Dear design office,

We buy equipment for the public food-reserve agencies of several countries by joint tender. Their depots still stack cartons by hand, and too many people get hurt. We need a four-axis palletizing robot with a carton gripper, 400 a year.

It must carry 180 kg, gripper included, at 3,150 mm from its vertical axis. Conveyor and pallets may stand anywhere round it, so it must serve the full circle. It takes a row of six cartons at a time, five rows a minute. Rows are 230 to 330 mm wide, up to 600 mm long and up to 90 kg. Rows on the pallet may stand no more than 20 mm apart. The tool flange must stay level within half a degree wherever the gripper clears the floor. If power or air fails, neither arm nor cartons may drop.

The foot has to fit in 1.3 x 1.0 m, and robot and gripper together may weigh 2,000 kg. Our floors have eight M24 anchors on an 800 mm circle, in four pairs 15° apart, with two opposite anchors in 45 mm guide sleeves. Other bidders' grippers must fit too, so the flange follows ISO 9409-1-160-11-M12. Our standard cabinet supplies four servo drives on 400 V, and 24 V; the halls have air at 6 bar. They are dusty, at 5 to 40 °C. Bearings and seals must be catalogue sizes, so that we can tender for spares.

We aim at 45,000 euros for robot and gripper. The maker is an iron foundry with its own machine shop. It has no line-boring machine, and the longest pieces fit only its light router.

Regards,
Joint Purchasing Office

**Design reasoning**

**What 180 kg at 3,150 mm asks**

1. *Arm lengths.* The shoulder lies 300 mm ahead of the waist axis, the arms are 1,280 and 1,350 mm, and the flange hangs 260 mm ahead of the wrist. The arms may differ by 70° from square. The furthest pose is then 300 + 1,280 sin 80° + 1,350 cos 10° + 260 = 3,150 mm.

2. *Static loads.* The payload alone puts 180 × 9.81 × 1.35 = 2,380 N m on the upper arm. With the wrist and the arm's own weight I estimate 3,900 N m there, and 8,300 N m on the lower arm.

**Keeping weight off the elbow**

3. *Both arm drives sit at the shoulder.* One swings the lower arm. The other turns a 425 mm crank, which tilts the upper arm through a rear rod. A drive at the elbow would be simpler, but motor and reducer weigh about 87 kg. That adds some 1,100 N m to the lower arm, far more than the missing rod would save.

4. *A spring balancer halves the lower arm's load.* Without it, 8,300 N m would need a reducer of about twice the rated torque. Two packs of nested springs pull between the elbow and a pin 262 mm above the shoulder, with 16.3 kN at full lean: 16.3 × 0.262 = 4.3 kN m. At the worst angle about 4,350 N m remain. Both arm axes can then share one motor and one reducer type, which serves the price.

5. *The rear rod is sized at full fold.* Its lever shrinks to 425 cos 70° = 145 mm, so it pulls 3,900 / 0.145 = 27 kN. The weakest section is the eye beside its bearing: 27,000 / (18 × 56) = 27 MPa. The drive's peak torque makes it about 75 MPa; ductile iron yields at about 250 MPa.

**A level flange without a fifth motor**

6. *Two levelling links and a rocker hold the wrist level.* A driven wrist pitch would need a fifth servo drive, and the cabinet has four. The links pull beside the rocker's plate, so a rib 20 mm wide and 96 or 116 mm deep runs from its hub to each pin.

7. *The links need no adjuster.* The lower link's lever falls to 128 mm at full lean. A length error of 0.1 mm tilts the flange by 0.1 / 128 rad = 0.045°. Each link is therefore welded and straightened first, then bored to length.

**A full circle that still has an end**

8. *A swinging pawl stops the waist.* The stop on the base is 80 mm wide over its pads, at a radius of 341 mm. Against a fixed lug it would cost at least 13° of the circle. The pawl hangs from the frame, swings 50° either way and lets the waist pass ±180° by 1.3° before it locks. Peak torque gives 8,500 / 0.341 = 25 kN there. The steel stop bar then sees about 175 MPa, and yields at 345 MPa. In a crash it is meant to bend and spare the castings, and is then replaced; that is to be tested.

**Torque, axis by axis**

9. *Three equal 26 N m motors and one of 6 N m.* Gear losses are counted.

| Axis | Ratio | Rated / peak, N m | Needed |
|---|---|---|---|
| Waist | 165 | 3,400 / 8,500 | acceleration only |
| Lower arm | 200 | 4,400 / 11,000 | 4,350 static |
| Upper arm | 200 | 4,400 / 11,000 | 3,900 static |
| Flange | 81 | 400 / 1,100 | acceleration only |

At 130°/s the arm motors turn at 4,333 rpm, within their 4,500. Each main motor's brake holds 40 × 200 = 8,000 N m at an arm axis. The reducers bring their own main bearings; the supplier must confirm their tilting and peak loads.

**Setting a row down 20 mm from the last**

10. *One thin fixed blade and one moving jaw.* A moving jaw with its rail is 84 mm thick over the rail's screw heads, so two of them would leave far too wide a gap. The blade and its pad measure 9.5 + 6 = 15.5 mm and go down beside the row already set. The jaw opens toward the free side, so a layer must be built up from one side.

11. *Width range.* The stroke is 80 mm and the blade has three places 40 mm apart, which covers 208 to 368 mm.

12. *Grip.* Two 50 mm cylinders with 20 mm rods pull 2 × (1,963 − 314) × 0.6 = 1,980 N. With an assumed friction of 0.5 on two faces they hold 1,980 N, against 883 N for 90 kg. The valves clamp when dead, and check valves keep the pressure if the air fails.

**Lines through the joints**

13. *The harness runs mostly inside.* The waist reducer has a 130 mm bore, with a plastic tube for the cables. A flat loop under it takes up the turn. A division block on the frame parts the lower harness from the upper one, which runs through both arms. The measurement and brake boards share one cover on the frame.

**Shapes for an iron foundry**

14. *The large pieces are sand-cast ductile iron.* Patterns pay at 400 a year. Closed hollow sections in welded plate would need long seams and straightening. Most walls are 14 mm in the lower arm and 12 mm in the upper. The upper arm's windows carry its core. Castings have 1.5° of draft and 4 mm of stock on machined faces.

15. *No line boring.* The rear rod's two eyes are bored in one set-up. The rocker and the wrist housing are turned over onto a mandrel in a finished bore. Each arm reducer centres on a spigot, and a diamond pin only clocks it. The upper arm goes on the router in light cuts. How the opposite bores of the frame and both arms are kept in line is still to be worked out.

**Making**

- Sand-cast iron: base, frame, arms, crank, rear rod, rocker, wrist housing, gear covers.
- Sand-cast steel: link and balancer eyes. Sand-cast aluminium: motor covers.
- Gravity die: the jaw's three aluminium stays, 1,200 a year.
- Turned 42CrMo4, ground on the seats: pivot pins and journals.
- Laser-cut: sheet covers, brackets and most gripper plates. The stop pawl and bar are flame-cut from 38.1 mm plate.
- Coiled, peened and preset: the four springs.
- Bought: motors, reducers, bearings, seals, cylinders, valves, linear bearings.

**Assembly and service**

1. Bolt the stop bar and waist reducer to the base, lower the frame on, and screw it from below. Lay the cable loop and close the bottom plate.
2. On the bench, tie the upper harness into the lower arm and join the crank to it, then hoist them between the cheeks. Fit reducers, gear covers and motors.
3. Hang the upper arm on its two journals and set the bearings with lock nuts.
4. Pin on the rear rod, wrist, rocker and links.
5. Stamp "Loaded springs, do not open" into the balancer's lid. Close the balancer in a press and weld it. Paint the same words on the can in the depot's language, with the maker's address for its return. Two jacking screws hold it at length while it is hung or removed.
6. Bolt on the gripper as one unit, plug the harnesses, fill the oil and calibrate on the zero holes.

**Check against the brief**

- Reach: met, 3,150 mm.
- Payload of 180 kg: still to be confirmed, even at rest. The lower arm has only about 1% in hand, on an estimated load, so the first arm's parts must be weighed before the springs are ordered. Weaker springs could take it just past its rated torque. They are therefore ordered with their nominal forces as lower limits; their life at the upper ones is still to be worked out.
- Full circle: met, ±180°.
- Five rows a minute: to be tested, with the drives limited to what the motor cables can carry.
- Rows: width met, 208 to 368 mm, though the blade must be rebolted to go from the narrowest to the widest; length met, with 680 mm pads; mass to be confirmed with the payload, as row and gripper make 90 + 75 = 165 kg. Grip on real cartons is to be tested.
- Row gap: not yet shown side by side. 15.5 mm leaves 4.5 mm for the blade's bending and the arm's placing error, both to be calculated. For rows set end to end, the gripper's end with the sensor box must face the free side.
- Level within 0.5°: to be tested; I estimate 0.2° above floor level. On a pedestal, with the gripper below the foot, it may reach 0.5°.
- Power or air failure: brakes and check valves are provided; to be tested.
- Foot: met, 1,160 × 850 mm with sockets.
- Mass: met by estimate, 1,650 + 75 = 1,725 kg; the first robot is to be weighed.
- Anchors: met, eight M24 holes on 800 mm in pairs 15° apart, two bored 45 mm.
- Supply: four drives, 24 V and 6 bar suffice in kind; the buyer must confirm that the cabinet gives three motors 20 A each, and 54 A at peak.
- Flange: met, eleven M12 on 160 mm. Before another gripper goes on, the dowel that stands 37 mm out of the flange may have to be drawn.
- Catalogue bearings and seals: met at the arms' and links' pivots, and by the balancer's wiper. Its rod is 70 mm thick, as wipers of 70 × 80 × 7 mm are listed, while 73 mm is no usual size. Missed for the reducers' main bearings and seals, which come with the reducer, and for the balancer's bronze bushes. These are made from a listed size, 70 × 80 mm, but cut to 30 mm and bored 0.3 mm wide, so that the piston's ring takes its share of the side load. For the reducers and the balancer, a question to the buyer: may the whole unit be tendered as the spare?
- Dust and temperature: to be tested.
- Price: not costed; parts and work must be added up against the 45,000 euros. Shared motors and reducers, sand castings and unadjusted links serve it.

Still open: the main motor cables can't all carry their rated 20 A at once for long. The drives' overload limits must be set to what the bundle can carry, still to be worked out; a long hold at full reach may then trip them. If so, thicker cores and larger plugs are needed. The waist loop bends tightly near one end of its turn, so its life needs a test. A trade-off I accept: the balancer is welded shut and replaced whole. Its springs fail early if the peening is skipped. They stay loaded even in a worn balancer, so lid and can are marked against opening, and the balancer goes back to the maker to be opened in the press, at the cost of freight. The base and the upper arm's tail may hold casting voids, so the first ones need an ultrasonic check.

**Open points, not yet in the model that follows**

- Holding up its release: cable limits, the arm's weight, the springs' life at their upper forces, the bores' alignment, the row gap, the price, and the buyer's answers on reducers, balancer and cabinet.

design.py (build123d, millimetres) builds the pieces and their assembly, and ends with product, the parts list, where each made piece names the folder of its shop programs. Its other words: bodies: what moves as one, the first standing still; joins: how the copies of a body hold; joints: a tree, each at 0 in the pose drawn; stops: copies that meet at the end of a range; loops: pins that close a linkage; couples: gears, screws, belts and cables; springs: their two ends; order: each copy with the way it comes from, and how far; show: about six seconds of the product at work; stands: false if it is held, hung or bolted down; mounted: what a wall, door or bench holds; yearly: how many are made in a year; spec: the ratings, loads, sizes and flows of such a product; drives: what moves each axis; tools: tool points with their payload; unit: two parts of one bought reducer or screw; harnesses: wires and cables with their ends, holds and runs, cut to length. Part 1 of 4:

FILE: design.py
"""Four-axis palletizing robot, 3150 mm reach and 180 kg payload, with a clamp gripper for a row of cartons."""
import math
from collections import namedtuple
from functools import cache

from build123d import *


# ---------------------------------------------------------------- axes (x, z); the arm points to -x
SHOULDER = (-300, 815)
LOWER_ARM, UPPER_ARM, CRANK = 1280, 1350, 425
TOOL_OUT, TOOL_DROP = 260, 250
HORN = (-385, 310)  # upper levelling link, from the wrist pivot and from the elbow
HEEL = (615, 75)  # lower levelling link, from the shoulder and from the elbow
BALANCER_LEVER = (-18, 262)
POSE_2, POSE_3, POSE_4 = -8, 0, -24
RANGE_1, RANGE_2, RANGE_3, RANGE_4 = (-180, 180), (-42, 85), (-20, 120), (-300, 300)
FOLD = 70  # the controller keeps axis 3 within this angle of axis 2, and dampers meet just beyond it; the joints list each range by itself

# ---------------------------------------------------------------- foundry and shop
DRAFT = math.tan(math.radians(1.5))
STOCK = 4
PITCH = {3: 0.5, 4: 0.7, 5: 0.8, 6: 1, 8: 1.25, 10: 1.5, 12: 1.75, 16: 2, 18: 1.5, 20: 2.5, 24: 3, 25: 1.5, 35: 1.5, 36: 2, 50: 1.5, 55: 2, 70: 2}
CLEAR = {3: 3.4, 4: 4.5, 5: 5.5, 6: 6.6, 8: 9, 10: 11, 12: 13.5, 16: 17.5, 20: 22}
PRESS, SLIP, TIGHT = 0.02, 0.04, 0.09
SETTING = 0.5  # gap behind a tapered bearing's cone, so that its nut sets the preload

Hub = namedtuple("Hub", "x y r")
Cut = namedtuple("Cut", "kind d top depth at inner lead")
SIDES = {"top": Plane.XY, "bottom": Plane((0, 0, 0), (1, 0, 0), (0, 0, -1)), "near": Plane.XZ, "far": Plane((0, 0, 0), (1, 0, 0), (0, 1, 0)),
         "rear": Plane.YZ, "front": Plane((0, 0, 0), (0, 1, 0), (-1, 0, 0))}
CENTRE = ((0, 0),)


def polar(r, angle, origin=(0, 0)):
    return origin[0] + r * math.cos(math.radians(angle)), origin[1] + r * math.sin(math.radians(angle))


def plus(a, b):
    return a[0] + b[0], a[1] + b[1]


def ring(d, count, first=0.0, origin=(0, 0)):
    return [polar(d / 2, first + 360 * k / count, origin) for k in range(count)]


def grid(xs, ys, origin=(0, 0)):
    return [plus(origin, (x, y)) for x in xs for y in ys]


def both(size):
    return -size, size


def normals(hubs):
    """The outward direction of each straight flank of a belt laid anticlockwise round the hubs."""
    return [math.degrees(math.atan2(b.y - a.y, b.x - a.x) - math.acos((a.r - b.r) / math.dist(a[:2], b[:2]))) for a, b in zip(hubs, hubs[1:] + hubs[:1])]


def outline(shape, inset=0.0):
    """A face bounded by lines and tangent arcs, anticlockwise: round each Hub, and through each corner (x, y, radius)."""
    flanks = normals([p if isinstance(p, Hub) else Hub(p[0], p[1], 0) for p in shape])
    arcs = []
    for p, before, after in zip(shape, flanks[-1:] + flanks[:-1], flanks):
        if isinstance(p, Hub):
            turn, r, centre = (after - before) % 360 - 360 * (p.r < 0), p.r, p[:2]
        else:
            turn = (after - before + 180) % 360 - 180
            r = math.copysign(p[2], turn)
            centre = polar(-r / math.cos(math.radians(turn / 2)), before + turn / 2, p)
        arcs.append([polar(r - inset, before + turn * part, centre) for part in (0, 0.5, 1)])
    return Face(Wire([edge for arc, following in zip(arcs, arcs[1:] + arcs[:1]) for edge in (Edge.make_three_point_arc(*arc), Edge.make_line(arc[2], following[0]))]))


def oblong(x0, x1, y0, y1, r):
    return [(x0, y0, r), (x1, y0, r), (x1, y1, r), (x0, y1, r)]


def slot(centre, length, width, angle=0.0):
    return [Hub(*polar(way * (length - width) / 2, angle, centre), width / 2) for way in (-1, 1)]


def block(shape, z0, z1, edge=0.0, parting=None, inset=0.0, plane=Plane.XY):
    """An outline drawn from z0 to z1, with draft away from the parting and a radius on the edges that lie off it."""
    parting = min(max(0, z0), z1) if parting is None else parting
    with BuildPart() as part:
        loft([plane.offset(z) * outline(shape, inset + abs(z - parting) * DRAFT) for z in sorted({z0, parting, z1})], ruled=True)
        if edge:
            ends = part.faces().sort_by(Axis(plane.origin, plane.z_dir))
            fillet([e for face, z in ((ends[0], z0), (ends[-1], z1)) if z != parting for e in face.edges()], edge)
    return part.part


def slab(shape, y0, y1, edge=0.0, parting=None, inset=0.0):
    """A side outline (x, z) drawn across from y0 to y1."""
    return block(shape, -y1, -y0, edge, None if parting is None else -parting, inset, Plane.XZ)


def spun(profile):
    """A profile of (radius, z) or (radius, z, fillet) revolved about z."""
    with BuildPart() as part:
        with BuildSketch(Plane.XZ) as sketch:
            Polygon(*[p[:2] for p in profile], align=None)
            for r, z, size in (p for p in profile if len(p) == 3):
                fillet(sketch.vertices().sort_by_distance((r, z))[0], size)
        revolve(axis=Axis.Z)
    return part.part


def on(side, point, height):
    """The place at a point of a side, with z pointing out of that side."""
    return SIDES[side].location * Pos(point[0], -point[1] if side in ("bottom", "far", "front") else point[1], height)


def swung(point, angle=0.0, y=0.0):
    return Pos(point[0], y, point[1]) * Rot(0, -angle, 0)


def boss(centre, r, y0, y1, edge=3.0, parting=None):
    """A round boss along y, with draft away from the parting."""
    parting = min(max(0, y0), y1) if parting is None else parting
    rim = [(r, y) if y == parting else (r - abs(y - parting) * DRAFT, y, edge) for y in sorted({y0, parting, y1})]
    return on("far", centre, 0) * Rot(0, 0, 37) * spun([(0, y0), *rim, (0, y1)])


def sleeve(d, bore, z0, z1):
    return spun([(bore / 2, z0), (d / 2, z0), (d / 2, z1), (bore / 2, z1)])


def stepped(z, steps, way, lead):
    """The line of a row of (diameter, end) steps from z on, with a chamfer on each proud edge; way is 1 outside and -1 inside."""
    line = []
    for k, (d, end) in enumerate(steps):
        drops = [way * (d - steps[n][0]) / 2 if 0 <= n < len(steps) else lead for n in (k - 1, k + 1)]
        first, last = (lead if drop >= lead and d else 0 for drop in drops)
        line += [(d / 2 - way * first, z), (d / 2, z + first), (d / 2, end - last), (d / 2 - way * last, end)]
        z = end
    return list(dict.fromkeys(line))


Turned = namedtuple("Turned", "start outside inside lead", defaults=((), 0.5))


def turned(sizes):
    inside = sizes.inside or [(0, sizes.outside[-1][1])]
    return spun(stepped(sizes.start, sizes.outside, 1, sizes.lead) + stepped(sizes.start, inside, -1, sizes.lead)[::-1])


# Machined features of a side; "top" is the height of the face that they start from.
def faced(d, top, at=CENTRE, inner=0, depth=STOCK + 1):
    return Cut("face", d, top + depth, depth, at, inner, 0)


def bored(d, top, depth, at=CENTRE, cored=0, lead=1.0):
    return Cut("bore", d, top, depth, at, cored, lead)


def sunk(d, top, depth, at=CENTRE, cored=0):
    return Cut("sink", d, top, depth, at, cored, 0)


def spigot(d, around, top, depth, at=CENTRE):
    return Cut("spigot", around, top, depth, at, d, 1.0)


def drilled(d, top, depth, at=CENTRE):
    return Cut("drill", d, top, depth, at, 0, 0)


def recessed(d, top, depth, at=CENTRE):
    return Cut("recess", d, top, depth, at, 0, 0)


def tapped(d, top, depth, at=CENTRE):
    return Cut("tap", d, top, depth, at, round(d - PITCH[d] + 0.01, 1), 2 * PITCH[d])


def reamed(d, top, depth, at=CENTRE):
    return Cut("ream", d, top, depth, at, {16: 15.875, 20: 19.844}.get(d, d - 0.2), 0.6)


def point_angle(cut):
    return {"ream": 118, "recess": 118, "sink": 180}.get(cut.kind, 140)


def point_length(d, angle):
    return d / 2 * math.tan(math.radians(90 - angle / 2))


def cutter(cut):
    """The room that a feature takes out, from its top face down."""
    r, z, core, point = cut.d / 2, -cut.depth, cut.inner / 2, point_length(2, point_angle(cut))
    if cut.kind == "bore":
        return spun([(0, 0.5), (0, z), (r, z), (r, -cut.lead), (r + cut.lead + 0.5, 0.5)])
    if cut.kind == "spigot":
        return spun([(core - cut.lead - 0.5, 0.5), (core, -cut.lead), (core, z), (r, z), (r, 0.5)])
    if cut.kind in ("drill", "recess", "ream"):
        return spun([(0, 1), (0, z - cut.lead - r * point), (r, z - cut.lead), (r, 1)])
    if cut.kind == "tap":
        return spun([(0, 1), (0, z - cut.lead - core * point), (core, z - cut.lead), (core, z), (r, z), (r, 1)])
    return sleeve(cut.d, 0, z, 0.5)


def machined(blank, *tables):
    cuts = [(side, cut, cutter(cut)) for table in tables for side, features in table.items() for cut in features]
    with BuildPart() as part:
        add(blank)
        add([on(side, point, cut.top) * tool for side, cut, tool in cuts for point in cut.at], mode=Mode.SUBTRACT)
    return part.part


def repeated(blank, table, places):
    """The features of a table, once at each of the places."""
    with BuildPart() as part:
        add(blank)
        add([place * on(side, point, cut.top) * cutter(cut) for side, cuts in table.items() for cut in cuts for point in cut.at for place in places], mode=Mode.SUBTRACT)
    return part.part


def cored(skin, cores, extras=()):
    """A casting: its outer bodies less its cores, plus what stands inside the cores."""
    with BuildPart() as part:
        for bodies, mode in ((skin, Mode.ADD), (cores, Mode.SUBTRACT), (extras, Mode.ADD)):
            for body in bodies:
                add(body, mode=mode)
    return part.part


def blended(radius, first, *others):
    """Cast bodies run into each other with a fillet."""
    with BuildPart() as part:
        add(first)
        for body in others:
            add(body)
            fillet(part.edges(Select.NEW), radius)
    return part.part


def plate(shape, thickness, holes=(), windows=()):
    """A flat piece on z = 0, with (diameter, points) holes and outlined windows."""
    with BuildPart() as part:
        with BuildSketch():
            add(outline(shape))
            for d, points in holes:
                with Locations(*points):
                    Circle(d / 2, mode=Mode.SUBTRACT)
            for window in windows:
                add(outline(window), mode=Mode.SUBTRACT)
        extrude(amount=thickness)
    return part.part


# ---------------------------------------------------------------- sizes that several pieces share
# Cycloidal reducers
WAIST_UNDER, WAIST_SCREW_SEAT, WAIST_LEDGE, WAIST_FLANGE_TOP, WAIST_TOP = 94, 116, 165, 200, 230
WAIST_CASE_D, WAIST_FLANGE_D, WAIST_SPIGOT_D, WAIST_BORE = 480, 556, 200, 130
WAIST_CASE_SCREWS, WAIST_OUTPUT_SCREWS, WAIST_DOWEL = ring(520, 24, 7.5), ring(270, 20, 9), [polar(135, 180)]
WAIST_INLET_D, WAIST_INLET_TOP, WAIST_FILLER, WAIST_DRAIN = 80, 335, [polar(195, -15)], Rot(0, 0, -20) * on("rear", (0, 110), WAIST_CASE_D / 2)
ARM_FACE, ARM_LEDGE, ARM_CASE_TOP = 180, 260, 286
ARM_CASE_D, ARM_FLANGE_D, ARM_SPIGOT_D, ARM_COVER_PILOT = 320, 380, 160, 290
ARM_CASE_SCREWS, ARM_OUTPUT_SCREWS, ARM_DOWEL = ring(352, 24, 7.5), ring(215, 12, 15), [polar(107.5, 0)]
WRIST_FLOOR, WRIST_CASE_D, WRIST_FLANGE_D = -195, 150, 186
WRIST_CASE_SCREWS, WRIST_OUTPUT_SCREWS = ring(168, 12, 15), ring(72, 6)
# Servo motors: square flange, pilot, bolt circle, screw, length without the cover, shaft, stator, place and direction of the sockets
Motor = namedtuple("Motor", "square pilot circle screw length shaft stator socket way")
MAIN_MOTOR, WRIST_MOTOR = Motor(156, 130, 165, 10, 240, 30, 130, 170, -1), Motor(118, 95, 130, 8, 160, 20, 98, 105, 1)
MOTOR_FLANGE, COVER_HEIGHT, COVER_SEAT = 16, 40, 38.5
MOTOR_1, MOTOR_1_FACE, MOTOR_FACE, MOTOR_4_FACE = (58, -180), 440, 340, -120
# Pivots, measured from the face that the pin is screwed into
PIN_PILOT, PIN_PILOT_DEPTH, PIN_THREAD, PIN_LENGTH = 36, 14, 24, 58  # 1.5 diameters of full thread, in ductile iron
PIN_FOOT_D, PIN_FOOT, COLLAR_D, COLLAR, SEAL_D, SEAL_WIDTH = 59, 4, 45, 12, 60, 7
BEARING_BORE, BEARING_D, SPHERICAL_WIDTH, TAPER_WIDTH = 35, 72, 23, 24.25
EYE_R, EYE_WIDTH, EYE_MID, EAR_FACE = 50, 43, 26.5, 50
TIP_FACE, HORN_FACE, BALANCER_FACE, HEEL_FACE = 85, 170, 254, 336  # the spring can passes the elbow's fork with 7 of room
ROCKER_FRONT_FACE = HORN_FACE + 2 * EYE_MID
HUB_FACE, FORK_GAP, ELBOW_SEAT, FORK_FACE = 110, 115, 127, 172
ELBOW_BORE, ELBOW_D, ELBOW_WIDTH, JOURNAL_PILOT, INNER_LAND, INNER_SEAL_D, OUTER_LAND = 70, 100, 20, 60, 80, 95, 65
LUG_GAP, LUG_FACE, ROD_WIDTH = 45, 92, 56
SHEET, THIN_SHEET, CLINCH_HOLE, EDGE_BREAK = 3.04, 1.52, 8.7, 0.3
GASKET, GASKET_GAP, FOAM, FOAM_GAP = 1, 0.8, 4.5, 3  # free and squeezed
BRACKET_PITCH, BRACKET_REACH, BRACKET_HEIGHT, BRACKET_GRIP = 46, 50, 80, 66
FIXTURE_D = 9  # holes by which the castings are bolted down for machining
# Bought boxes and pads: width, height, depth, and their two fixing holes
Unit = namedtuple("Unit", "at width height depth screws")
# End stops: 1.5 degrees past each end of axes 2 and 3, a cast lug or the crank's flank squeezes a buffer flat against its seat on the cheek
BUFFER, BUFFER_R, BUFFER_Y, BUFFER_SEAT, OVERRUN = Unit((0, 0), 80, 40, 35, grid(both(24), [0])), 222, 162, 56, 1.5
STOP_HALF, STOP_REACH, LOWER_STOP, CRANK_STOP, CRANK_DISC = 26, 268, 10, 102.5, 176
# Each axis is at zero where a pin passes through its two holes; on axis 4 a fork gauge enters both
ZERO_1, ZERO_2, ZERO_3, ZERO_4 = [polar(294, -20)], polar(243, 117), polar(246, CRANK_STOP), (-165, -238)


def pin_socket(top, at, depth=PIN_LENGTH + 5):
    return [bored(PIN_PILOT, top, PIN_PILOT_DEPTH + 1, at), tapped(PIN_THREAD, top, depth, at)]


def pivot_bore(top, seat, through, at=CENTRE):
    return [bored(BEARING_D - PRESS, top, seat, at), bored(SEAL_D, top - seat, through - seat, at, lead=0.5)]


def rod_lug(at):
    return [sunk(66, LUG_FACE + 7, 13, at), bored(COLLAR_D, LUG_FACE - 6, LUG_FACE - LUG_GAP - 2, at)]


def output_seat():
    return [faced(280, ARM_FACE, inner=140), bored(ARM_SPIGOT_D, ARM_FACE, 8, cored=146), tapped(16, ARM_FACE, 31, ARM_OUTPUT_SCREWS), reamed(12, ARM_FACE, 16, ARM_DOWEL)]


def stop_lug(angle, y0, y1, parting=None):
    return swung((0, 0), angle) * slab(oblong(110, STOP_REACH, *both(STOP_HALF), 10), y0, y1, 4, parting)


def motor_screws(motor, origin=(0, 0)):
    return ring(motor.circle, 4, 45, origin)


def fixings(*units):
    return [plus(unit.at, p) for unit in units for p in unit.screws]


def bracket_holes(at, angle):
    return [polar(way * BRACKET_PITCH / 2, angle, at) for way in (-1, 1)]


# ---------------------------------------------------------------- base
BASE_HALF, BASE_FLAT, BASE_TAIL, TAIL_HALF, TAIL_TOP, BASE_WALL = 425, 215, 708, 170, 186, 20
COLLAR_R, COLLAR_TOP = 305, 225
BASE_PLAN = [(x, y, 150) for x, y in ((BASE_HALF, -BASE_FLAT), (BASE_HALF, BASE_FLAT), (BASE_FLAT, BASE_HALF), (-BASE_FLAT, BASE_HALF),
                                      (-BASE_HALF, BASE_FLAT), (-BASE_HALF, -BASE_FLAT), (-BASE_FLAT, -BASE_HALF), (BASE_FLAT, -BASE_HALF))]
ANCHORS = ring(800, 4, 37.5) + ring(800, 4, 52.5)  # eight M24 floor bolts
GUIDE_SLEEVES = [ANCHORS[1], ANCHORS[3]]
BASE_SOLE, ANCHOR_SEAT = 11, 70  # the pads hold the cast sole so high that the bottom plate's screws clear the floor by 4.7
HATCH, HATCH_HALF, TAIL_FLOOR = (620, 0), 60, BASE_SOLE + 15
HATCH_SCREWS = grid((-HATCH_HALF - 10, 0, HATCH_HALF + 10), both(115))
STOP_BAR_X, STOP_BAR_SEAT, STOP_BAR_BOSS = 506, 195, 24
STOP_BAR_SCREWS = grid([STOP_BAR_X], (*both(118), *both(58)))
PANEL_CENTRE = (0, 94)
PANEL_SCREWS = grid((-140, 0, 140), both(68))
BASE_BRACKET, SOLE_SCREWS = (540, -64), grid(both(372), both(90)) + grid(both(90), both(372))
BASE_DRAINS, DRAIN_SEAT = [polar(335, a) for a in (45, 90, 135, 180, 225, 270, 315)], 121  # each drain starts on the level floor of a cast dimple
BASE_HOLES = {"top": [drilled(FIXTURE_D, DRAIN_SEAT, 31, BASE_DRAINS), tapped(6, TAIL_TOP, 12, [plus(HATCH, p) for p in HATCH_SCREWS])],
              "rear": [tapped(6, BASE_TAIL, 12, [plus(PANEL_CENTRE, p) for p in PANEL_SCREWS])],
              "bottom": [drilled(CLEAR[6], -BASE_SOLE, TAIL_FLOOR, bracket_holes(BASE_BRACKET, 90)), tapped(6, -BASE_SOLE, 12, SOLE_SCREWS)]}
BASE_CUTS = {
    "bottom": [faced(74, 0, ANCHORS, inner=26), bored(45, 0, 12, GUIDE_SLEEVES, cored=26)],
    "top": [faced(2 * COLLAR_R + 4, COLLAR_TOP, inner=562), sunk(WAIST_FLANGE_D + 4, WAIST_LEDGE + STOCK, STOCK, cored=470), bored(WAIST_CASE_D, WAIST_LEDGE, 12, cored=470),
            faced(2 * STOP_BAR_BOSS + 4, STOP_BAR_SEAT, STOP_BAR_SCREWS)],
}
BASE_THREADS = {"top": [tapped(16, WAIST_LEDGE, 30, WAIST_CASE_SCREWS), reamed(8, COLLAR_TOP, 14, ZERO_1), tapped(16, STOP_BAR_SEAT, 34, STOP_BAR_SCREWS)]}


@cache
def base_skin():
    with BuildPart() as part:
        add(block(BASE_PLAN, BASE_SOLE, 82, 22))
        add(spun([(0, 40), (398, 40), (396, 88, 8), (COLLAR_R + 3, 150, 40), (COLLAR_R, COLLAR_TOP + STOCK), (0, COLLAR_TOP + STOCK)]))
        add(block(oblong(200, BASE_TAIL + 80, -TAIL_HALF, TAIL_HALF, 40), BASE_SOLE, TAIL_TOP, 22))
        split(bisect_by=Plane.YZ.offset(BASE_TAIL), keep=Keep.BOTTOM)
        add([Pos(*p) * spun([(0, -STOCK), (34, -STOCK), (35, BASE_SOLE + 3), (0, BASE_SOLE + 3)]) for p in ANCHORS])
        add([Pos(*p) * spun([(0, TAIL_TOP - 5), (STOP_BAR_BOSS, TAIL_TOP - 5), (STOP_BAR_BOSS - 2, STOP_BAR_SEAT + STOCK), (0, STOP_BAR_SEAT + STOCK)]) for p in STOP_BAR_SCREWS])
        add([Pos(*p, DRAIN_SEAT) * spun([(0, 0), (11, 0, 3), (13, 24), (0, 24)]) for p in BASE_DRAINS], mode=Mode.SUBTRACT)
    return part.part


@cache
def base_core():
    half, ledge = TAIL_HALF - BASE_WALL, WAIST_LEDGE + STOCK
    return cored([spun([(0, -50), (352, -50), (354, BASE_SOLE), (351, 92, 20), (290, 124, 20), (244, 124, 5), (244, 154), (236, 155), (236, ledge), (284, ledge), (284, COLLAR_TOP + STOCK), (283, 262), (0, 262)]),
                  block(oblong(250, 420, 6 - half, half - 6, 25), TAIL_FLOOR, 116, 10),
                  block(oblong(345, BASE_TAIL - BASE_WALL, -half, half, 25), TAIL_FLOOR, TAIL_TOP - BASE_WALL, 10),
                  block(oblong(HATCH[0] - HATCH_HALF, HATCH[0] + HATCH_HALF, -98, 98, 25), 150, TAIL_TOP + 40),
                  block(oblong(-128, 128, PANEL_CENTRE[1] - 52, PANEL_CENTRE[1] + 52, 18), BASE_TAIL - 40, BASE_TAIL + 10, plane=Plane.YZ)], [])


def anchor_cores():
    return [Pos(*p) * spun([(0, -30), (14, -30), (15, BASE_SOLE), (15, ANCHOR_SEAT), (28, ANCHOR_SEAT), (28, 112), (27, 135), (0, 135)]) for p in ANCHORS]


def base_casting():
    return cored([base_skin()], [[base_core(), *anchor_cores()]])


def make_base():
    return machined(base_casting(), BASE_HOLES, BASE_CUTS, BASE_THREADS)


# ---------------------------------------------------------------- turning frame
CHEEK_IN, CHEEK_WEB, CHEEK_OUT, LUG_OUT, TABLE_UNDER, TABLE_TOP = 190, 255, 283, 232, 234, 272
CHEEK = [(-205, 245, 24), (-20, 245, 24), (-72, 480, 400), Hub(*SHOULDER, 226), (-512, 680, 300), (-405, 440, 300)]
CHEEK_RECESS = [(-195, 296, 20), (-72, 296, 20), (-112, 480, 100), (-113, 628, 20), (-146, 678, 15), (-300, 530, 180), (-444, 668, 15), (-458, 625, 20), (-372, 468, 200)]
REDUCER_RECESS = [(-113, 580, 20), Hub(*SHOULDER, 187), (-476, 685, 200), (-428, 580, 20)]
CHIN = [(-232, 250, 8), (-185, 250, 8), (-345, 405, 60), Hub(-388, 462, 17), (-372, 420, 60)]
# The cheeks' rear rims hold the arm's weight back: the near one runs through a coved web into the motor's boss, and the far one flares into the table
MOTOR_WEB = [(-60, 260, 4), (0, 260, 4), (0, MOTOR_1_FACE, 4), (-59, MOTOR_1_FACE, 22), (-76, 500, 2), (-90, 500, 2)]
CHEEK_FOOT, CHEEK_FOOT_FILLET = [(260, oblong(-62, -2, 170, 260, 26)), (470, oblong(-104, -75, 194, 250, 10))], 20
BALANCER_PIN, HEEL_PIN = plus(SHOULDER, BALANCER_LEVER), plus(SHOULDER, HEEL)
# The seat of each buffer, with z toward what strikes it, and how far out its root lies
BUFFERS = [swung(SHOULDER, angle + way * OVERRUN, y) * Pos(BUFFER_R, 0, way * (flank + BUFFER.depth)) * Rot(0, 90 + 90 * way, 0) for y, angle, flank, way in (
    (-BUFFER_Y, LOWER_STOP + RANGE_2[1], STOP_HALF, 1), (-BUFFER_Y, LOWER_STOP + RANGE_2[0], STOP_HALF, -1), (BUFFER_Y, CRANK_STOP + RANGE_3[1], STOP_HALF, 1), (BUFFER_Y, RANGE_3[0], CRANK_DISC, -1))]
BUFFER_ROOTS, BUFFER_HOLES = (-CHEEK_IN - 12, -CHEEK_WEB - 2, CHEEK_WEB + 2, CHEEK_WEB + 2), {"top": [tapped(6, 0, 13, BUFFER.screws)]}
BALANCER_LUG = [(-470, 940, 14), (-130, 940, 14), (-215, 1045, 80), Hub(*BALANCER_PIN, 46), (-378, 1066, 10), (-452, 1062, 18)]
HEEL_LUG = [(-130, 670, 22), Hub(*HEEL_PIN, 48), (-90, 955, 300), (-290, 1030, 22)]
ZERO_LUG = [(-420, 985, 12), (-280, 1015, 12), Hub(*plus(SHOULDER, ZERO_3), 25)]
CABLE_PORT, GUARD_AT = (-205, 435), (-266, 528)
GUARD_SCREWS = grid([0], both(35), GUARD_AT)
BAY, BAY_BACK, BAY_FLOOR, BAY_FACE, BAY_PORT = (165, 410), 105, 120, 262, (185, 420)  # recess for the boards
BAY_SCREWS = grid((-112, 0, 112), both(114))
FRAME_BRACKET, TUBE_SCREWS = (100, 375), ring(156, 3, 60)
DIVISION = Unit((-125, -115), 130, 70, 50, grid(both(52), [-4]))  # where the lower and the upper harness part
PAWL_FACE, PAWL_PIVOT, PAWL_HALF, PAWL_SWING, PAWL_ROOM, PAWL_BUSH_D, PAWL_SOCKET = 322, (0, 322), 30, 50, 39, 40, 40
PAWL_SEAT, PAWL_SEAT_HALF = [(-PAWL_FACE, 244, 6), (-284, 244, 4), (-284, 335, 10), (-308, 364, 4), (-PAWL_FACE, 364, 4)], 116
PAWL_EARS = [[(*polar(down, way * PAWL_SWING - 90, polar(way * out, way * PAWL_SWING, PAWL_PIVOT)), 4)
              for out, down in ((PAWL_HALF, 34), (PAWL_HALF, 80), (76, 80), (76, 34))][::way] for way in (-1, 1)]
LIFTING_POINT, CHEEK_TOP = [(SHOULDER[0], 246)], SHOULDER[1] + 225  # a plugged M16 for the eye by which the frame is hoisted
CHEEK_HOLES = [(-200, 345), (-125, 345), (-330, 480), (-372, 520), (-185, 570)]
HEEL_HOLES = [(0, 770), (0, 910), (120, 865), (230, 880)]
TABLE_HOLES = [*grid([-105], both(168)), *grid([-170], (-140, -95, 95, 140)), *grid([-185], both(50)), *grid([270], both(70)), (200, -190), (200, 75)]


def cheek_cuts():
    return [faced(404, CHEEK_OUT + 2, [SHOULDER], inner=360), sunk(ARM_FLANGE_D + 2, CHEEK_OUT + 2, CHEEK_OUT + 2 - ARM_LEDGE - STOCK - 1, [SHOULDER], cored=366),
            sunk(ARM_FLANGE_D + 2, ARM_LEDGE + STOCK + 1, STOCK + 1, [SHOULDER], cored=308), bored(ARM_CASE_D, ARM_LEDGE, 22, [SHOULDER], cored=308),
            tapped(12, ARM_LEDGE, 28, [plus(SHOULDER, p) for p in ARM_CASE_SCREWS])]


FRAME_HOLES = {
    "near": [drilled(FIXTURE_D, CHEEK_OUT, 32, CHEEK_HOLES), reamed(16, LUG_OUT, 94, [plus(SHOULDER, ZERO_2)])],
    "far": [drilled(FIXTURE_D, CHEEK_OUT, 32, CHEEK_HOLES), drilled(FIXTURE_D, 276, 47, HEEL_HOLES), drilled(CLEAR[6], CHEEK_OUT, 32, GUARD_SCREWS),
            drilled(CLEAR[6], BAY_FLOOR, 19, bracket_holes(FRAME_BRACKET, 0)), tapped(6, BAY_FACE, 12, [plus(BAY, p) for p in BAY_SCREWS]), reamed(16, LUG_OUT, 44, [plus(SHOULDER, ZERO_3)])],
    "top": [drilled(FIXTURE_D, TABLE_TOP, 42, TABLE_HOLES), tapped(6, TABLE_TOP, 14, TUBE_SCREWS + fixings(DIVISION)), tapped(16, CHEEK_TOP, 27, LIFTING_POINT)],
    "front": [recessed(PAWL_BUSH_D, PAWL_FACE, PAWL_SOCKET - 0.6, [PAWL_PIVOT]), tapped(12, PAWL_FACE - PAWL_SOCKET, 27, [PAWL_PIVOT])],
    "bottom": [reamed(8, -TABLE_UNDER, 39, ZERO_1)],
}
FRAME_CUTS = {
    "bottom": [faced(348, -WAIST_TOP, inner=180), bored(WAIST_SPIGOT_D + 0.1, -WAIST_TOP, 7, cored=188), tapped(16, -WAIST_TOP, 30, WAIST_OUTPUT_SCREWS), reamed(12, -WAIST_TOP, 16, WAIST_DOWEL)],
    "near": [*cheek_cuts(), sunk(108, CHEEK_OUT + 2, CHEEK_OUT + 2 - BALANCER_FACE, [BALANCER_PIN]), *pin_socket(BALANCER_FACE, [BALANCER_PIN], 72)],
    "far": [*cheek_cuts(), faced(72, HEEL_FACE, [HEEL_PIN]), *pin_socket(HEEL_FACE, [HEEL_PIN])],
    "top": [sunk(204, MOTOR_1_FACE + STOCK, STOCK, [MOTOR_1], cored=118), bored(MAIN_MOTOR.pilot, MOTOR_1_FACE, 6, [MOTOR_1], cored=118),
            tapped(10, MOTOR_1_FACE, 18, motor_screws(MAIN_MOTOR, MOTOR_1))],
}


def cheek_foot():
    with BuildPart() as part:
        loft([Plane.XY.offset(z) * outline(shape) for z, shape in CHEEK_FOOT], ruled=True)
    return part.part


@cache
def frame_skin():
    pad = WAIST_TOP - STOCK
    seats = [Pos(0, -place.position.Y) * place * slab(oblong(*both(BUFFER.width / 2 + 2), -BUFFER_SEAT, 0, 4), *sorted((root, math.copysign(BUFFER_Y - BUFFER.height / 2, root))), parting=place.position.Y)
             for place, root in zip(BUFFERS, BUFFER_ROOTS)]
    cheeks = [cored([slab(CHEEK, *sorted((way * CHEEK_IN, way * CHEEK_OUT)), 22), boss(SHOULDER, 200, *sorted((way * 250, way * (CHEEK_OUT + 2 + STOCK))))],
                    [slab(CHEEK_RECESS, *sorted((way * 185, way * CHEEK_WEB)), 12), slab(REDUCER_RECESS, *sorted((way * 184, way * 231)), 10)]) for way in (-1, 1)]
    table = spun([(0, pad), (170, pad), (172, TABLE_UNDER), (COLLAR_R, TABLE_UNDER, 4), (COLLAR_R, TABLE_TOP, 18), (0, TABLE_TOP)])
    return cored([blended(CHEEK_FOOT_FILLET, table, cheek_foot()), cheeks,
                  [slab(CHIN, -CHEEK_IN - 6, CHEEK_IN + 6), slab(BALANCER_LUG, -LUG_OUT, -CHEEK_IN, 8), slab(ZERO_LUG, CHEEK_IN, LUG_OUT, 8), slab(HEEL_LUG, 230, 276, 16),
                   Pos(*MOTOR_1) * sleeve(200, 0, 250, MOTOR_1_FACE + STOCK), on("near", (0, 0), CHEEK_IN) * plate(MOTOR_WEB, CHEEK_WEB - CHEEK_IN),
                   slab(oblong(BAY[0] - 134, BAY[0] + 134, 262, BAY[1] + 132, 22), BAY_BACK, BAY_FACE, 4, parting=130)],
                  [boss(BALANCER_PIN, 35, -BALANCER_FACE - STOCK, -200), boss(HEEL_PIN, 34, 240, HEEL_FACE + STOCK), *seats,
                   slab(PAWL_SEAT, *both(PAWL_SEAT_HALF))],
                  [on("front", PAWL_PIVOT, 0) * spun([(0, 242), (16, 242, 6), (30, 276), (30, 300), (0, 300)]),
                   *[on("rear", (0, 0), -PAWL_FACE - PAWL_ROOM) * plate(ear, PAWL_ROOM + 6) for ear in PAWL_EARS]]], [])


@cache
def frame_hollows():
    bore = spun([(0, 150), (163, 150), (163, 239), (156, 241), (156, ARM_LEDGE + STOCK), (186, ARM_LEDGE + STOCK), (185, 340), (0, 340)])
    hollows = [spun([(0, 200), (96, 200), (96, WAIST_TOP + 8), (WAIST_BORE / 2, WAIST_TOP + 8), (WAIST_BORE / 2, 300), (0, 300)]),
               Pos(*WAIST_FILLER[0]) * sleeve(36, 0, 200, 300),
               Pos(*MOTOR_1) * spun([(0, 200), (WAIST_INLET_D / 2 + 4, 200), (WAIST_INLET_D / 2 + 4, 265), (72, 295, 20), (72, 385, 20), (61, 405), (61, 500), (0, 500)]),
               slab(oblong(BAY[0] - 114, BAY[0] + 114, BAY[1] - 104, BAY[1] + 104, 14), BAY_FLOOR, BAY_FACE + 20, 5, parting=130),
               on("far", BAY_PORT, 0) * sleeve(70, 0, 90, 135)]
    for side, way in (("near", -1), ("far", 1)):
        hollows += [on(side, SHOULDER, 0) * bore, boss(CABLE_PORT, 32, *sorted((way * 200, way * 330))),
                    on("front", (way * 228, SHOULDER[1] + 45), 0) * block(oblong(-25, 25, -28, 28, 15), 496, 540, 8, parting=540)]
    return hollows


def frame_casting():
    return cored([frame_skin()], [frame_hollows()])


def make_frame():
    return repeated(machined(frame_casting(), FRAME_HOLES, FRAME_CUTS), BUFFER_HOLES, BUFFERS)


GEAR_COVER_RIM, GEAR_COVER_SEAT, OIL_SEAT = 306, 298, 322
OIL_PLUGS = [polar(128, 97), polar(128, -80)]
HUB_HOLES, RIM_HOLES = ring(96, 4, 45), ring(376, 4, 45)  # for the fixture; the hub is bored away, and the rim lies outside the seal
GEAR_COVER_ROOM = [(35, MOTOR_FACE + STOCK), (35, 314.5), (140, 304, 5)]
GEAR_COVER_HOLES = {"top": [drilled(8.5, MOTOR_FACE + STOCK, 34, HUB_HOLES), drilled(8.5, 326, 24, OIL_PLUGS)]}
GEAR_COVER_CUTS = {
    "bottom": [faced(404, -ARM_CASE_TOP, inner=270), drilled(CLEAR[12], -ARM_CASE_TOP, 22, ARM_CASE_SCREWS), drilled(CLEAR[6], -ARM_CASE_TOP, 22, RIM_HOLES)],
    "top": [faced(226, MOTOR_FACE, inner=60), sunk(122, MOTOR_FACE, 29, cored=66), bored(MAIN_MOTOR.pilot - 2, MOTOR_FACE, 4, cored=118, lead=2), sunk(22, GEAR_COVER_RIM + 6, 14, ARM_CASE_SCREWS),
            sunk(24, 330, 330 - OIL_SEAT, OIL_PLUGS), tapped(10, MOTOR_FACE, 18, motor_screws(MAIN_MOTOR)), tapped(16, OIL_SEAT, 24, OIL_PLUGS)],
}
GEAR_COVER_PILOTS = {"bottom": [bored(ARM_COVER_PILOT, -ARM_CASE_TOP, 8, cored=278), bored(MAIN_MOTOR.pilot, -311, 28.2, cored=122)]}  # in line, for the pinion's mesh


def gear_cover_casting():
    low, high = ARM_CASE_TOP - STOCK, MOTOR_FACE + STOCK
    return spun([(141, low), (200, low), (199, GEAR_COVER_RIM, 5), (163, GEAR_COVER_RIM, 6), (152, 323, 12), (112, 326, 5), (110, high), *GEAR_COVER_ROOM])


def make_gear_cover():
    return machined(gear_cover_casting(), GEAR_COVER_HOLES, GEAR_COVER_CUTS, GEAR_COVER_PILOTS)


# ---------------------------------------------------------------- lower arm: z runs from the shoulder to the elbow
LOWER_WALL, LOWER_HALF = 14, 137
LOWER_SPINE = 79.5  # the back has no more ridge than its draft
# z, front ridge, front corners, half width
LOWER_ROWS = [(0, -176, -150, 131), (160, -203, -168, 134), (320, -210, -173, 135), (480, -209, -174, 135), (640, -202, -169, 135),
              (800, -187, -157, 137), (960, -164, -139, 145), (1120, -131, -115, 156), (1280, -90, -84, 162)]
# The near leg alone brings the drive's torque and the side force to its reducer: it is 42 thick, and the flank swells inward to meet it
NEAR_LEG_IN, FAR_LEG_IN, FLANK_SWELL = 95, 84, {0: 52, 160: 23, 320: 6}
LEG_GAP = [(-270, -230, 70), (340, -230, 70), (340, 215, 70), (40, 215, 90), (-270, 40, 70)]
FORK_SCOOP = [(-440, 800, 90), (-235, 800, 150), (-20, 1205, 55), (158, 860, 150), (360, 860, 90), (360, 1480, 90), (-440, 1480, 90)]
CRANK_BEARING_D, CRANK_BEARING_BORE, CRANK_BEARING_WIDTH = 165, 120, 22
CRANK_SEAT = LOWER_HALF - 2 * CRANK_BEARING_WIDTH - 1
LOWER_BRACKETS, LOWER_PAD, LOWER_SCREW_SEAT = [(-82, 330), (-42, 880)], 112, 128
LOWER_BRACKET_HOLES = [p for at in LOWER_BRACKETS for p in bracket_holes(at, 0)]
LEG_HOLES, FLANK_HOLES = [polar(160, a) for a in (200, 245, 290, 335)], grid((-20, 25), (680, 940))
ELBOW_AT = [(0, LOWER_ARM)]
FORK_CUTS = [faced(150, FORK_FACE, ELBOW_AT), bored(ELBOW_D - PRESS, FORK_FACE, FORK_FACE - ELBOW_SEAT, ELBOW_AT), bored(INNER_SEAL_D, ELBOW_SEAT, ELBOW_SEAT - FORK_GAP + 2, ELBOW_AT, lead=0.5)]
# Dampers on the arm's back meet the lugs of the crank, or those of the upper arm's tail, before the parallelogram can shut
DAMPER, DAMPER_AT = Unit((0, 0), 44, 100, 12, grid([0], both(38))), round(polar(CRANK, FOLD)[1])
DAMPERS = [Pos(LOWER_SPINE, 0, z) * Rot(0, 0, way * 1.5) * on("rear", (way * (LUG_GAP + LUG_FACE) / 2, 0), 0) for z in (DAMPER_AT, LOWER_ARM - DAMPER_AT) for way in (-1, 1)]
DAMPER_HOLES = {"top": [tapped(6, 0, 17, DAMPER.screws)]}
LOWER_ARM_HOLES = {"near": [drilled(FIXTURE_D, LOWER_HALF, 47, LEG_HOLES), drilled(FIXTURE_D, 145, 28, FLANK_HOLES), reamed(16, LOWER_HALF, 40, [ZERO_2])],
                   "far": [drilled(FIXTURE_D, LOWER_HALF, 58, LEG_HOLES), drilled(FIXTURE_D, 145, 28, FLANK_HOLES), drilled(CLEAR[6], 142, 34, LOWER_BRACKET_HOLES)]}
LOWER_ARM_CUTS = {"near": [*output_seat(), *FORK_CUTS],
                  "far": [bored(CRANK_BEARING_D - PRESS, LOWER_HALF, LOWER_HALF - CRANK_SEAT, cored=146), *FORK_CUTS, sunk(13, 144, 144 - LOWER_SCREW_SEAT, LOWER_BRACKET_HOLES)]}


def lower_arm_section(ridge, front, near, far):
    return [(ridge, 0, 40), (front, -near, 26), (LOWER_SPINE - near * DRAFT, -near, 26), (LOWER_SPINE, 0, 400), (LOWER_SPINE - far * DRAFT, far, 26), (front, far, 26)]


def lower_arm_loft(inset, swell):
    with BuildPart() as part:
        loft([Plane.XY.offset(z) * outline(lower_arm_section(ridge, front, half - swell.get(z, 0), half), inset) for z, ridge, front, half in LOWER_ROWS])
    return part.part


def parting_seam():
    """The bead that the mould's parting leaves down the front ridge."""
    with BuildPart() as part:
        loft([Plane.XY.offset(z) * outline([(ridge - 3, 0, 3), (ridge + 9, -11, 1), (ridge + 9, 11, 1)]) for z, ridge, front, half in LOWER_ROWS])
        split(bisect_by=Plane.XY.offset(90), keep=Keep.TOP)
        split(bisect_by=Plane.XY.offset(1000), keep=Keep.BOTTOM)
    return part.part


@cache
def lower_arm_skin():
    return cored([blended(8, lower_arm_loft(0, {}), boss((0, 0), 183, -LOWER_HALF, LOWER_HALF, 14), boss((0, 0), 138, -ARM_FACE - STOCK, -120)),
                  parting_seam(), stop_lug(LOWER_STOP, -178, 1 - NEAR_LEG_IN), boss(ELBOW_AT[0], 96, -166, 166, 14), boss(ELBOW_AT[0], 76, -FORK_FACE - STOCK, FORK_FACE + STOCK)], [])


@cache
def lower_arm_core():
    with BuildPart() as part:
        add(lower_arm_loft(LOWER_WALL, FLANK_SWELL))
        split(bisect_by=Plane.XY.offset(150), keep=Keep.TOP)
        split(bisect_by=Plane.XY.offset(1160), keep=Keep.BOTTOM)
        add(slab(FORK_SCOOP, -FORK_GAP - 45, FORK_GAP + 45, 70, inset=-LOWER_WALL - 2), mode=Mode.SUBTRACT)
        for x, z in LOWER_BRACKETS:
            add(slab(oblong(x - 46, x + 56, z - 26, z + 26, 12), LOWER_PAD, 160, 4, parting=160), mode=Mode.SUBTRACT)
        add(slab(oblong(-130, 90, 1080, 1250, 36), -55, 55, 24))
        add(slab(FORK_SCOOP, -FORK_GAP, FORK_GAP, 58))
        add(slab(LEG_GAP, -NEAR_LEG_IN, FAR_LEG_IN, 55))
        add(block(oblong(-148, 20, 12 - NEAR_LEG_IN, FAR_LEG_IN - 12, 30), 30, 200))
        add(boss((0, 0), 78, -230, 190))
    return part.part


def lower_arm_casting():
    return cored([lower_arm_skin()], [lower_arm_core()])


def make_lower_arm():
    return repeated(machined(lower_arm_casting(), LOWER_ARM_HOLES, LOWER_ARM_CUTS), DAMPER_HOLES, DAMPERS)


# ---------------------------------------------------------------- crank and rear rod
# A deep web and a box-section post bring the rod's pull, 27 kN with the rated load at full fold, across to the reducer
CRANK_PIN, CRANK_PARTING, CRANK_KNEE, WEB_IN, WEB_OUT = [(CRANK, 0)], 160, (262, -118), 141, ARM_FACE + STOCK
CRANK_WEB = [Hub(0, 0, CRANK_DISC), Hub(*CRANK_KNEE, CRANK_DISC + CRANK_KNEE[1]), (320, 4, 30)]
CRANK_POST = [(112, -162, 30), Hub(*CRANK_KNEE, 44), (306, -12, 30), (194, -40, 30)]
CRANK_FORK = [Hub(240, -102, 52), Hub(CRANK, 0, 49)]
CRANK_FLOAT = 2  # the bearings slide on the hub and stand clear of its shoulder, so that the two reducers alone set the shoulder's width
DISC_HOLES = [polar(160, a) for a in (30, 80, 135, 200, 265)]
CRANK_HOLES = {"far": [drilled(FIXTURE_D, WEB_OUT, 46, DISC_HOLES), reamed(16, WEB_OUT, 24, [ZERO_3])]}
CRANK_CUTS = {
    "far": [sunk(280, WEB_OUT, STOCK, cored=146), *output_seat()[1:], *rod_lug(CRANK_PIN)],
    "near": [faced(136, -CRANK_SEAT, inner=70), spigot(CRANK_BEARING_BORE - PRESS, 150, -CRANK_SEAT, 2 * CRANK_BEARING_WIDTH + CRANK_FLOAT), *rod_lug(CRANK_PIN)],
}


@cache
def crank_skin():
    return cored([blended(6, slab(CRANK_WEB, WEB_IN, WEB_OUT, 5, CRANK_PARTING), slab(CRANK_POST, -80, CRANK_PARTING, 9, CRANK_PARTING)),
                  stop_lug(CRANK_STOP, WEB_IN + 1, WEB_OUT - 1, CRANK_PARTING), boss((0, 0), 66, 88, CRANK_PARTING, parting=CRANK_PARTING), slab(CRANK_FORK, -LUG_FACE, LUG_FACE, 9)], [])


@cache
def crank_hollows():
    return [slab([(365, -170, 20), (520, -170, 20), (520, 90, 20), (225, 90, 20), (255, 4, 20), (345, -24, 40)], -LUG_GAP, LUG_GAP, 8),
            on("far", (0, 0), 0) * spun([(0, 60), (39, 60), (41, 166, 5), (75, 168, 4), (76, 200), (0, 200)]), slab(CRANK_POST, -56, 200, parting=200, inset=20)]


def crank_casting():
    return cored([crank_skin()], crank_hollows())


def make_crank():
    return machined(crank_casting(), CRANK_HOLES, CRANK_CUTS)


ROD_ENDS = [(0, 0), (0, LOWER_ARM)]
ROD_FLATS = 90  # the vise grips the eyes here
REAR_ROD_CUTS = {"far": [faced(100, ROD_WIDTH / 2, ROD_ENDS), bored(BEARING_D - PRESS, ROD_WIDTH / 2, ROD_WIDTH + 1, ROD_ENDS, cored=48)], "near": [faced(100, ROD_WIDTH / 2, ROD_ENDS)]}


def rear_rod_cores():
    return [boss(end, 26, -55, 55) for end in ROD_ENDS]


def rear_rod_casting():
    flank = [(28, 20, 16), (28, 80, 60), (38, 130, 120), (38, LOWER_ARM - 130, 120), (28, LOWER_ARM - 80, 60), (28, LOWER_ARM - 20, 16)]
    shank = slab(flank + [(-x, z, r) for x, z, r in reversed(flank)], -27, 27, 12)
    return cored([blended(2, shank, *[boss(end, 48, -ROD_WIDTH / 2 - STOCK, ROD_WIDTH / 2 + STOCK, 2) for end in ROD_ENDS]) & slab(oblong(*both(ROD_FLATS / 2), -60, LOWER_ARM + 60, 5), -40, 40)], rear_rod_cores())


def make_rear_rod():
    return machined(rear_rod_casting(), REAR_ROD_CUTS)


# ---------------------------------------------------------------- upper arm: origin on the elbow
UPPER_WALL, UPPER_HALF, SADDLE_HALF, TIP_GAP = 12, 84, 98, 36
TIP = [(-UPPER_ARM, 0)]
BEAM = [Hub(-UPPER_ARM, 0, 58), (-1130, -34, 1500), (-470, 74, 700), (-150, 52, 300), (360, 52, 36), (150, 366, 95), (-260, 322, 2500), (-900, 194, 3000), (-1330, 92, 70)]
SADDLE = [(-298, 68, 16), (-125, 52, 75), Hub(0, 0, 92), (120, 14, 50), (362, 12, 24), Hub(CRANK, 0, 52), (268, 180, 40), (-292, 130, 16)]

BEAM_ROOM = [(-1300, -38, 20), (-1130, -22, 1500), (-470, 86, 700), (-150, 64, 300), (320, 64, 20), (346, 94, 20), (263, 166, 60), (144, 353, 83), (-258, 310, 2500), (-897, 182, 3000), (-1300, 86, 20)]
WINDOWS = [((-543, 173), 9), ((-105, 235), 6)]
WINDOW_LENGTH, WINDOW_WIDTH = 228, 66
TIP_PORT = oblong(-1325, -1225, 20, 190, 30)  # the hose opening in the top of the tip
NAME_PLATE, NAME_PLATE_ANGLE = (-955, 84), 11
NAME_PLATE_HOLES = grid(both(252), both(34))
NAME_PLATE_SCREWS = [polar(y, NAME_PLATE_ANGLE + 90, polar(x, NAME_PLATE_ANGLE, NAME_PLATE)) for x, y in NAME_PLATE_HOLES]
HAND_HOLE = slot(polar(-60, NAME_PLATE_ANGLE, NAME_PLATE), 240, 78, NAME_PLATE_ANGLE)  # under the name plate
ELBOW_BRACKET, ELBOW_BRACKET_ANGLE, TIP_BRACKET, TIP_BRACKET_ANGLE, SCREW_RECESS = (-366, 199), 96, (-1164, 67), 100, 3.5
ELBOW_BRACKET_HOLES, TIP_BRACKET_HOLES = bracket_holes(ELBOW_BRACKET, ELBOW_BRACKET_ANGLE), bracket_holes(TIP_BRACKET, TIP_BRACKET_ANGLE)
BEAM_HOLES, SADDLE_HOLES = ELBOW_BRACKET_HOLES + TIP_BRACKET_HOLES, [(60, 135), (225, 150)]
UPPER_ARM_HOLES = {side: [drilled(CLEAR[6], UPPER_HALF, 17, BEAM_HOLES), drilled(CLEAR[6], SADDLE_HALF, 30, SADDLE_HOLES)] for side in ("near", "far")}
UPPER_ARM_CUTS = {side: [faced(148, HUB_FACE), bored(JOURNAL_PILOT, HUB_FACE, 26), sunk(34, HUB_FACE - 26, 42), faced(88, TIP_FACE, TIP), pin_socket(TIP_FACE, TIP)[0], *rod_lug(CRANK_PIN)]
                  for side in ("near", "far")}
UPPER_ARM_THREADS = {side: [tapped(36, HUB_FACE - 26, 46), tapped(PIN_THREAD, TIP_FACE - 15, PIN_LENGTH - 7, TIP)] + [tapped(5, UPPER_HALF, 15, NAME_PLATE_SCREWS)] * (side == "near") for side in ("near", "far")}


@cache
def upper_arm_skin():
    recesses = [slab(slot(at, 80, 32, angle), *sorted((way * (UPPER_HALF - SCREW_RECESS), way * (UPPER_HALF + 1))), 3, way * (UPPER_HALF + 1))
                for at, angle, way in ((ELBOW_BRACKET, ELBOW_BRACKET_ANGLE, -1), (TIP_BRACKET, TIP_BRACKET_ANGLE, 1))]
    return cored([blended(4, slab(BEAM, -UPPER_HALF, UPPER_HALF, 24), slab(SADDLE, -SADDLE_HALF, SADDLE_HALF, 10)), boss((0, 0), 74, -HUB_FACE - STOCK, HUB_FACE + STOCK),
                  boss(TIP[0], 44, -TIP_FACE - STOCK, TIP_FACE + STOCK)], recesses)


def window(centre, angle, side):
    """An oval window with a rounded lip."""
    with BuildPart() as part:
        loft([Plane.XZ.offset(side * y) * outline(slot(centre, WINDOW_LENGTH, WINDOW_WIDTH, angle), -flare)
              for y, flare in ((50, 0), (UPPER_HALF - 8, 0), (UPPER_HALF - 4, 3), (UPPER_HALF - 1, 8), (UPPER_HALF + 1, 15))], ruled=True)
    return part.part


@cache
def upper_arm_core():
    under = [(-215, -140, 20), (520, -140, 20), (520, 110, 20), (395, 110, 20), (335, 48, 30), (70, 44, 20), (60, 100, 20), (-215, 100, 20)]
    return cored([slab(BEAM_ROOM, UPPER_WALL - UPPER_HALF, UPPER_HALF - UPPER_WALL, 13), slab(under, -LUG_GAP, LUG_GAP, 10),
                  slab(oblong(-UPPER_ARM - 110, -UPPER_ARM + 110, -110, 48, 24), -TIP_GAP, TIP_GAP, 10),
                  *[window(centre, angle, side) for centre, angle in WINDOWS for side in (-1, 1)], slab(HAND_HOLE, -130, -50), slab(TIP_PORT, -32, 32, 24)],
                 [boss(TIP[0], 28, *sorted((side * (TIP_FACE - PIN_LENGTH - 1), side * (TIP_GAP + 2))), 5, side * (TIP_GAP + 2)) for side in (-1, 1)])


def upper_arm_casting():
    return cored([upper_arm_skin()], [upper_arm_core()])


def make_upper_arm():
    return machined(upper_arm_casting(), UPPER_ARM_HOLES, UPPER_ARM_CUTS, UPPER_ARM_THREADS)


# ---------------------------------------------------------------- rocker: origin on the elbow
# It turns on two tapered bearings 32011, back to back and 85 apart
ROCKER_BORE, ROCKER_D, ROCKER_WIDTH, ROCKER_THROAT, ROCKER_HUB = 55, 90, 23, 81, 64
ROCKER_IN, ROCKER_SEATS, ROCKER_OUT, ROCKER_PARTING = 195, (207, 292), 330, 265
ROCKER_PLATE = [Hub(0, 0, 105), Hub(*HEEL, 50), (40, 200, 900), Hub(*HORN, 46)]
# Both links pull beside the plate: a deep rib from the hub to each pin keeps it from bowing, and so the flange level
RIB_HALF, HORN_RIB_IN, HEEL_RIB_IN, RIB_OUT, RIB_STEP, WEB_HALF = 10, 228, 208, 324, 8, 5
ROCKER_WINDOWS = [[(-72, -50, 12), (-72, 36, 10), (-335, 248, 7), (-350, 234, 7)], [(72, -73, 12), (570, 33, 8), (570, 52, 8), (72, -9, 10)],
                  [(-44, 58, 10), (20, 84, 60), (68, 26, 10), (570, 87, 8), (570, 113, 8), (40, 182, 900), (-330, 319, 8), (-341, 297, 8)]]
WEB_HOLES = [(-115, 33), (-230, 245), (130, -30), (130, 105), (400, 100)]
ROCKER_HOLES = {"far": [drilled(FIXTURE_D, ROCKER_PARTING + WEB_HALF, 16, WEB_HOLES)]}
ROCKER_CUTS = {
    "near": [faced(2 * ROCKER_HUB + 4, -ROCKER_IN, inner=66), bored(ROCKER_D - PRESS, -ROCKER_IN, ROCKER_SEATS[0] + ROCKER_WIDTH - ROCKER_IN, cored=66),
             sunk(ROCKER_THROAT, -ROCKER_SEATS[0] - ROCKER_WIDTH, 32, cored=66), faced(80, -ROCKER_FRONT_FACE, [HORN]), *pin_socket(-ROCKER_FRONT_FACE, [HORN], 66)],
    "far": [faced(2 * ROCKER_HUB + 4, ROCKER_OUT, inner=66), bored(ROCKER_D - PRESS, ROCKER_OUT, ROCKER_OUT - ROCKER_SEATS[1], cored=66),
            sunk(ROCKER_THROAT, ROCKER_SEATS[1], 32, cored=66), faced(80, HEEL_FACE, [HEEL]), *pin_socket(HEEL_FACE, [HEEL])],
}


def rocker_core():
    return boss((0, 0), 36, ROCKER_IN - 30, ROCKER_OUT + 30, parting=ROCKER_PARTING)


def rocker_casting():
    mid = ROCKER_PARTING
    pockets = [slab(shape, *sorted((mid + way * WEB_HALF, mid + way * 20)), 5, mid + way * 20) for shape in ROCKER_WINDOWS for way in (-1, 1)]
    ribs = [slab([Hub(0, 0, RIB_HALF), Hub(*pin, RIB_HALF)], inside, RIB_OUT, 4, mid) for pin, inside in ((HORN, HORN_RIB_IN), (HEEL, HEEL_RIB_IN))]
    bosses = [boss((0, 0), ROCKER_HUB, ROCKER_IN - STOCK, ROCKER_OUT + STOCK, parting=mid), boss(HORN, 32, ROCKER_FRONT_FACE - STOCK, RIB_OUT + RIB_STEP, parting=mid),
              boss(HEEL, 36, HEEL_RIB_IN - RIB_STEP, HEEL_FACE + STOCK, parting=mid)]
    return cored([blended(3, blended(4, slab(ROCKER_PLATE, mid - 16, mid + 16, 8, mid), *bosses), *ribs)], [*pockets, rocker_core()])


def make_rocker():
    return machined(rocker_casting(), ROCKER_HOLES, ROCKER_CUTS)


# ---------------------------------------------------------------- wrist housing: origin on the wrist pivot
EAR_IN, EAR_OUT = TIP_FACE + 5, TIP_FACE + EAR_FACE
TOOL_AXIS = (-TOOL_OUT, 0)
NEAR_EAR = [(-300, -172, 16), (-118, -165, 60), Hub(0, 0, 56), (-300, -112, 16)]
HORN_PLATE = [(-322, -185, 16), (-118, -165, 60), Hub(0, 0, 56), (-62, 60, 30), Hub(-404, 324, 58), (-440, 90, 600)]
HORN_RECESS = [(-305, -120, 16), (-165, -110, 30), (-190, 20, 60), (-385, 262, 14), (-398, 95, 300)]
HORN_WEB, HORN_HOLES = EAR_OUT - 22, [(-366, 185), (-366, 85), (-290, 40), (-225, -20)]
FLANK_BOLTS = [(-112, 62), (-205, 135)]
SHELF_UNDER, SHELF_TOP = -150, -132
EAR_TIE, SHELF_TIE = (-280, -142), (-150, -51)
CAP_LOCKS, CAP_LOCK_LENGTH = grid([0], both(EAR_OUT - 8)), 10  # a set screw in the top of each ear locks its cap
CAP_LOCK_PAD = oblong(-9, 9, 42, 57, 3)  # a flat on which that screw's drill starts square
EAR_CUTS = [faced(106, EAR_OUT), *pivot_bore(EAR_OUT, EAR_FACE - COLLAR - SETTING, EAR_FACE - 3)]
DRUM_R, WRIST_FILLER, WRIST_DRAIN = 108, [(0, -142)], [(0, -202)]  # the oil is filled through a hole in the drum
WRIST_HOLES = {"far": [drilled(CLEAR[6], HORN_WEB, 27, HORN_HOLES), drilled(CLEAR[6], EAR_OUT - 3, 46, FLANK_BOLTS)], "bottom": [tapped(6, -SHELF_UNDER, 21, [SHELF_TIE])], "near": [tapped(6, EAR_OUT - 3, 12, [EAR_TIE])],
               "front": [drilled(16, TOOL_OUT + DRUM_R, 32, WRIST_FILLER), reamed(6, TOOL_OUT + DRUM_R, 8, [(0, ZERO_4[0])])]}
CAP_LOCK_HOLES = {"top": [tapped(8, 56, 24, CAP_LOCKS)]}
WRIST_CUTS = {
    "far": [*EAR_CUTS, faced(98, HORN_FACE, [HORN]), *pin_socket(HORN_FACE, [HORN])],
    "near": EAR_CUTS,
    "bottom": [faced(202, -WRIST_FLOOR, [TOOL_AXIS], inner=130), bored(WRIST_CASE_D, -WRIST_FLOOR, 26, [TOOL_AXIS], cored=140),
               tapped(8, -WRIST_FLOOR, 20, [plus(TOOL_AXIS, p) for p in WRIST_CASE_SCREWS])],
}


def wrist_casting():
    low, high = WRIST_FLOOR - STOCK, MOTOR_4_FACE - 4
    drum = Pos(*TOOL_AXIS) * spun([(71, low), (99, low), (99, low + 12, 3), (DRUM_R, low + 18, 6), (DRUM_R, high, 8), (78, high), (78, low + 29), (71, low + 27)])
    return cored([slab(HORN_PLATE, EAR_IN, EAR_OUT - 3, 12)], [slab(HORN_RECESS, HORN_WEB, EAR_OUT + 5, 8, EAR_OUT + 5)],
                 [drum, slab(NEAR_EAR, 3 - EAR_OUT, -EAR_IN, 12), boss((0, 0), 51, -EAR_OUT - STOCK, -EAR_IN), boss((0, 0), 51, EAR_IN, EAR_OUT + STOCK),
                  *[slab(CAP_LOCK_PAD, *sorted((way * EAR_IN, way * (EAR_OUT - 1))), 1) for way in (-1, 1)],
                  boss(HORN, 47, 100, HORN_FACE + STOCK), Pos(0, 0, SHELF_UNDER) * plate(oblong(-178, -124, -100, 100, 4), SHELF_TOP - SHELF_UNDER)])


def make_wrist_housing():
    return machined(wrist_casting(), WRIST_HOLES, WRIST_CUTS, CAP_LOCK_HOLES)


# ---------------------------------------------------------------- pins, journals and caps
SEAT, ELBOW_JOURNAL, ROCKER_STUB = BEARING_BORE + PRESS, ELBOW_BORE + PRESS, ROCKER_BORE + PRESS  # ground to m6
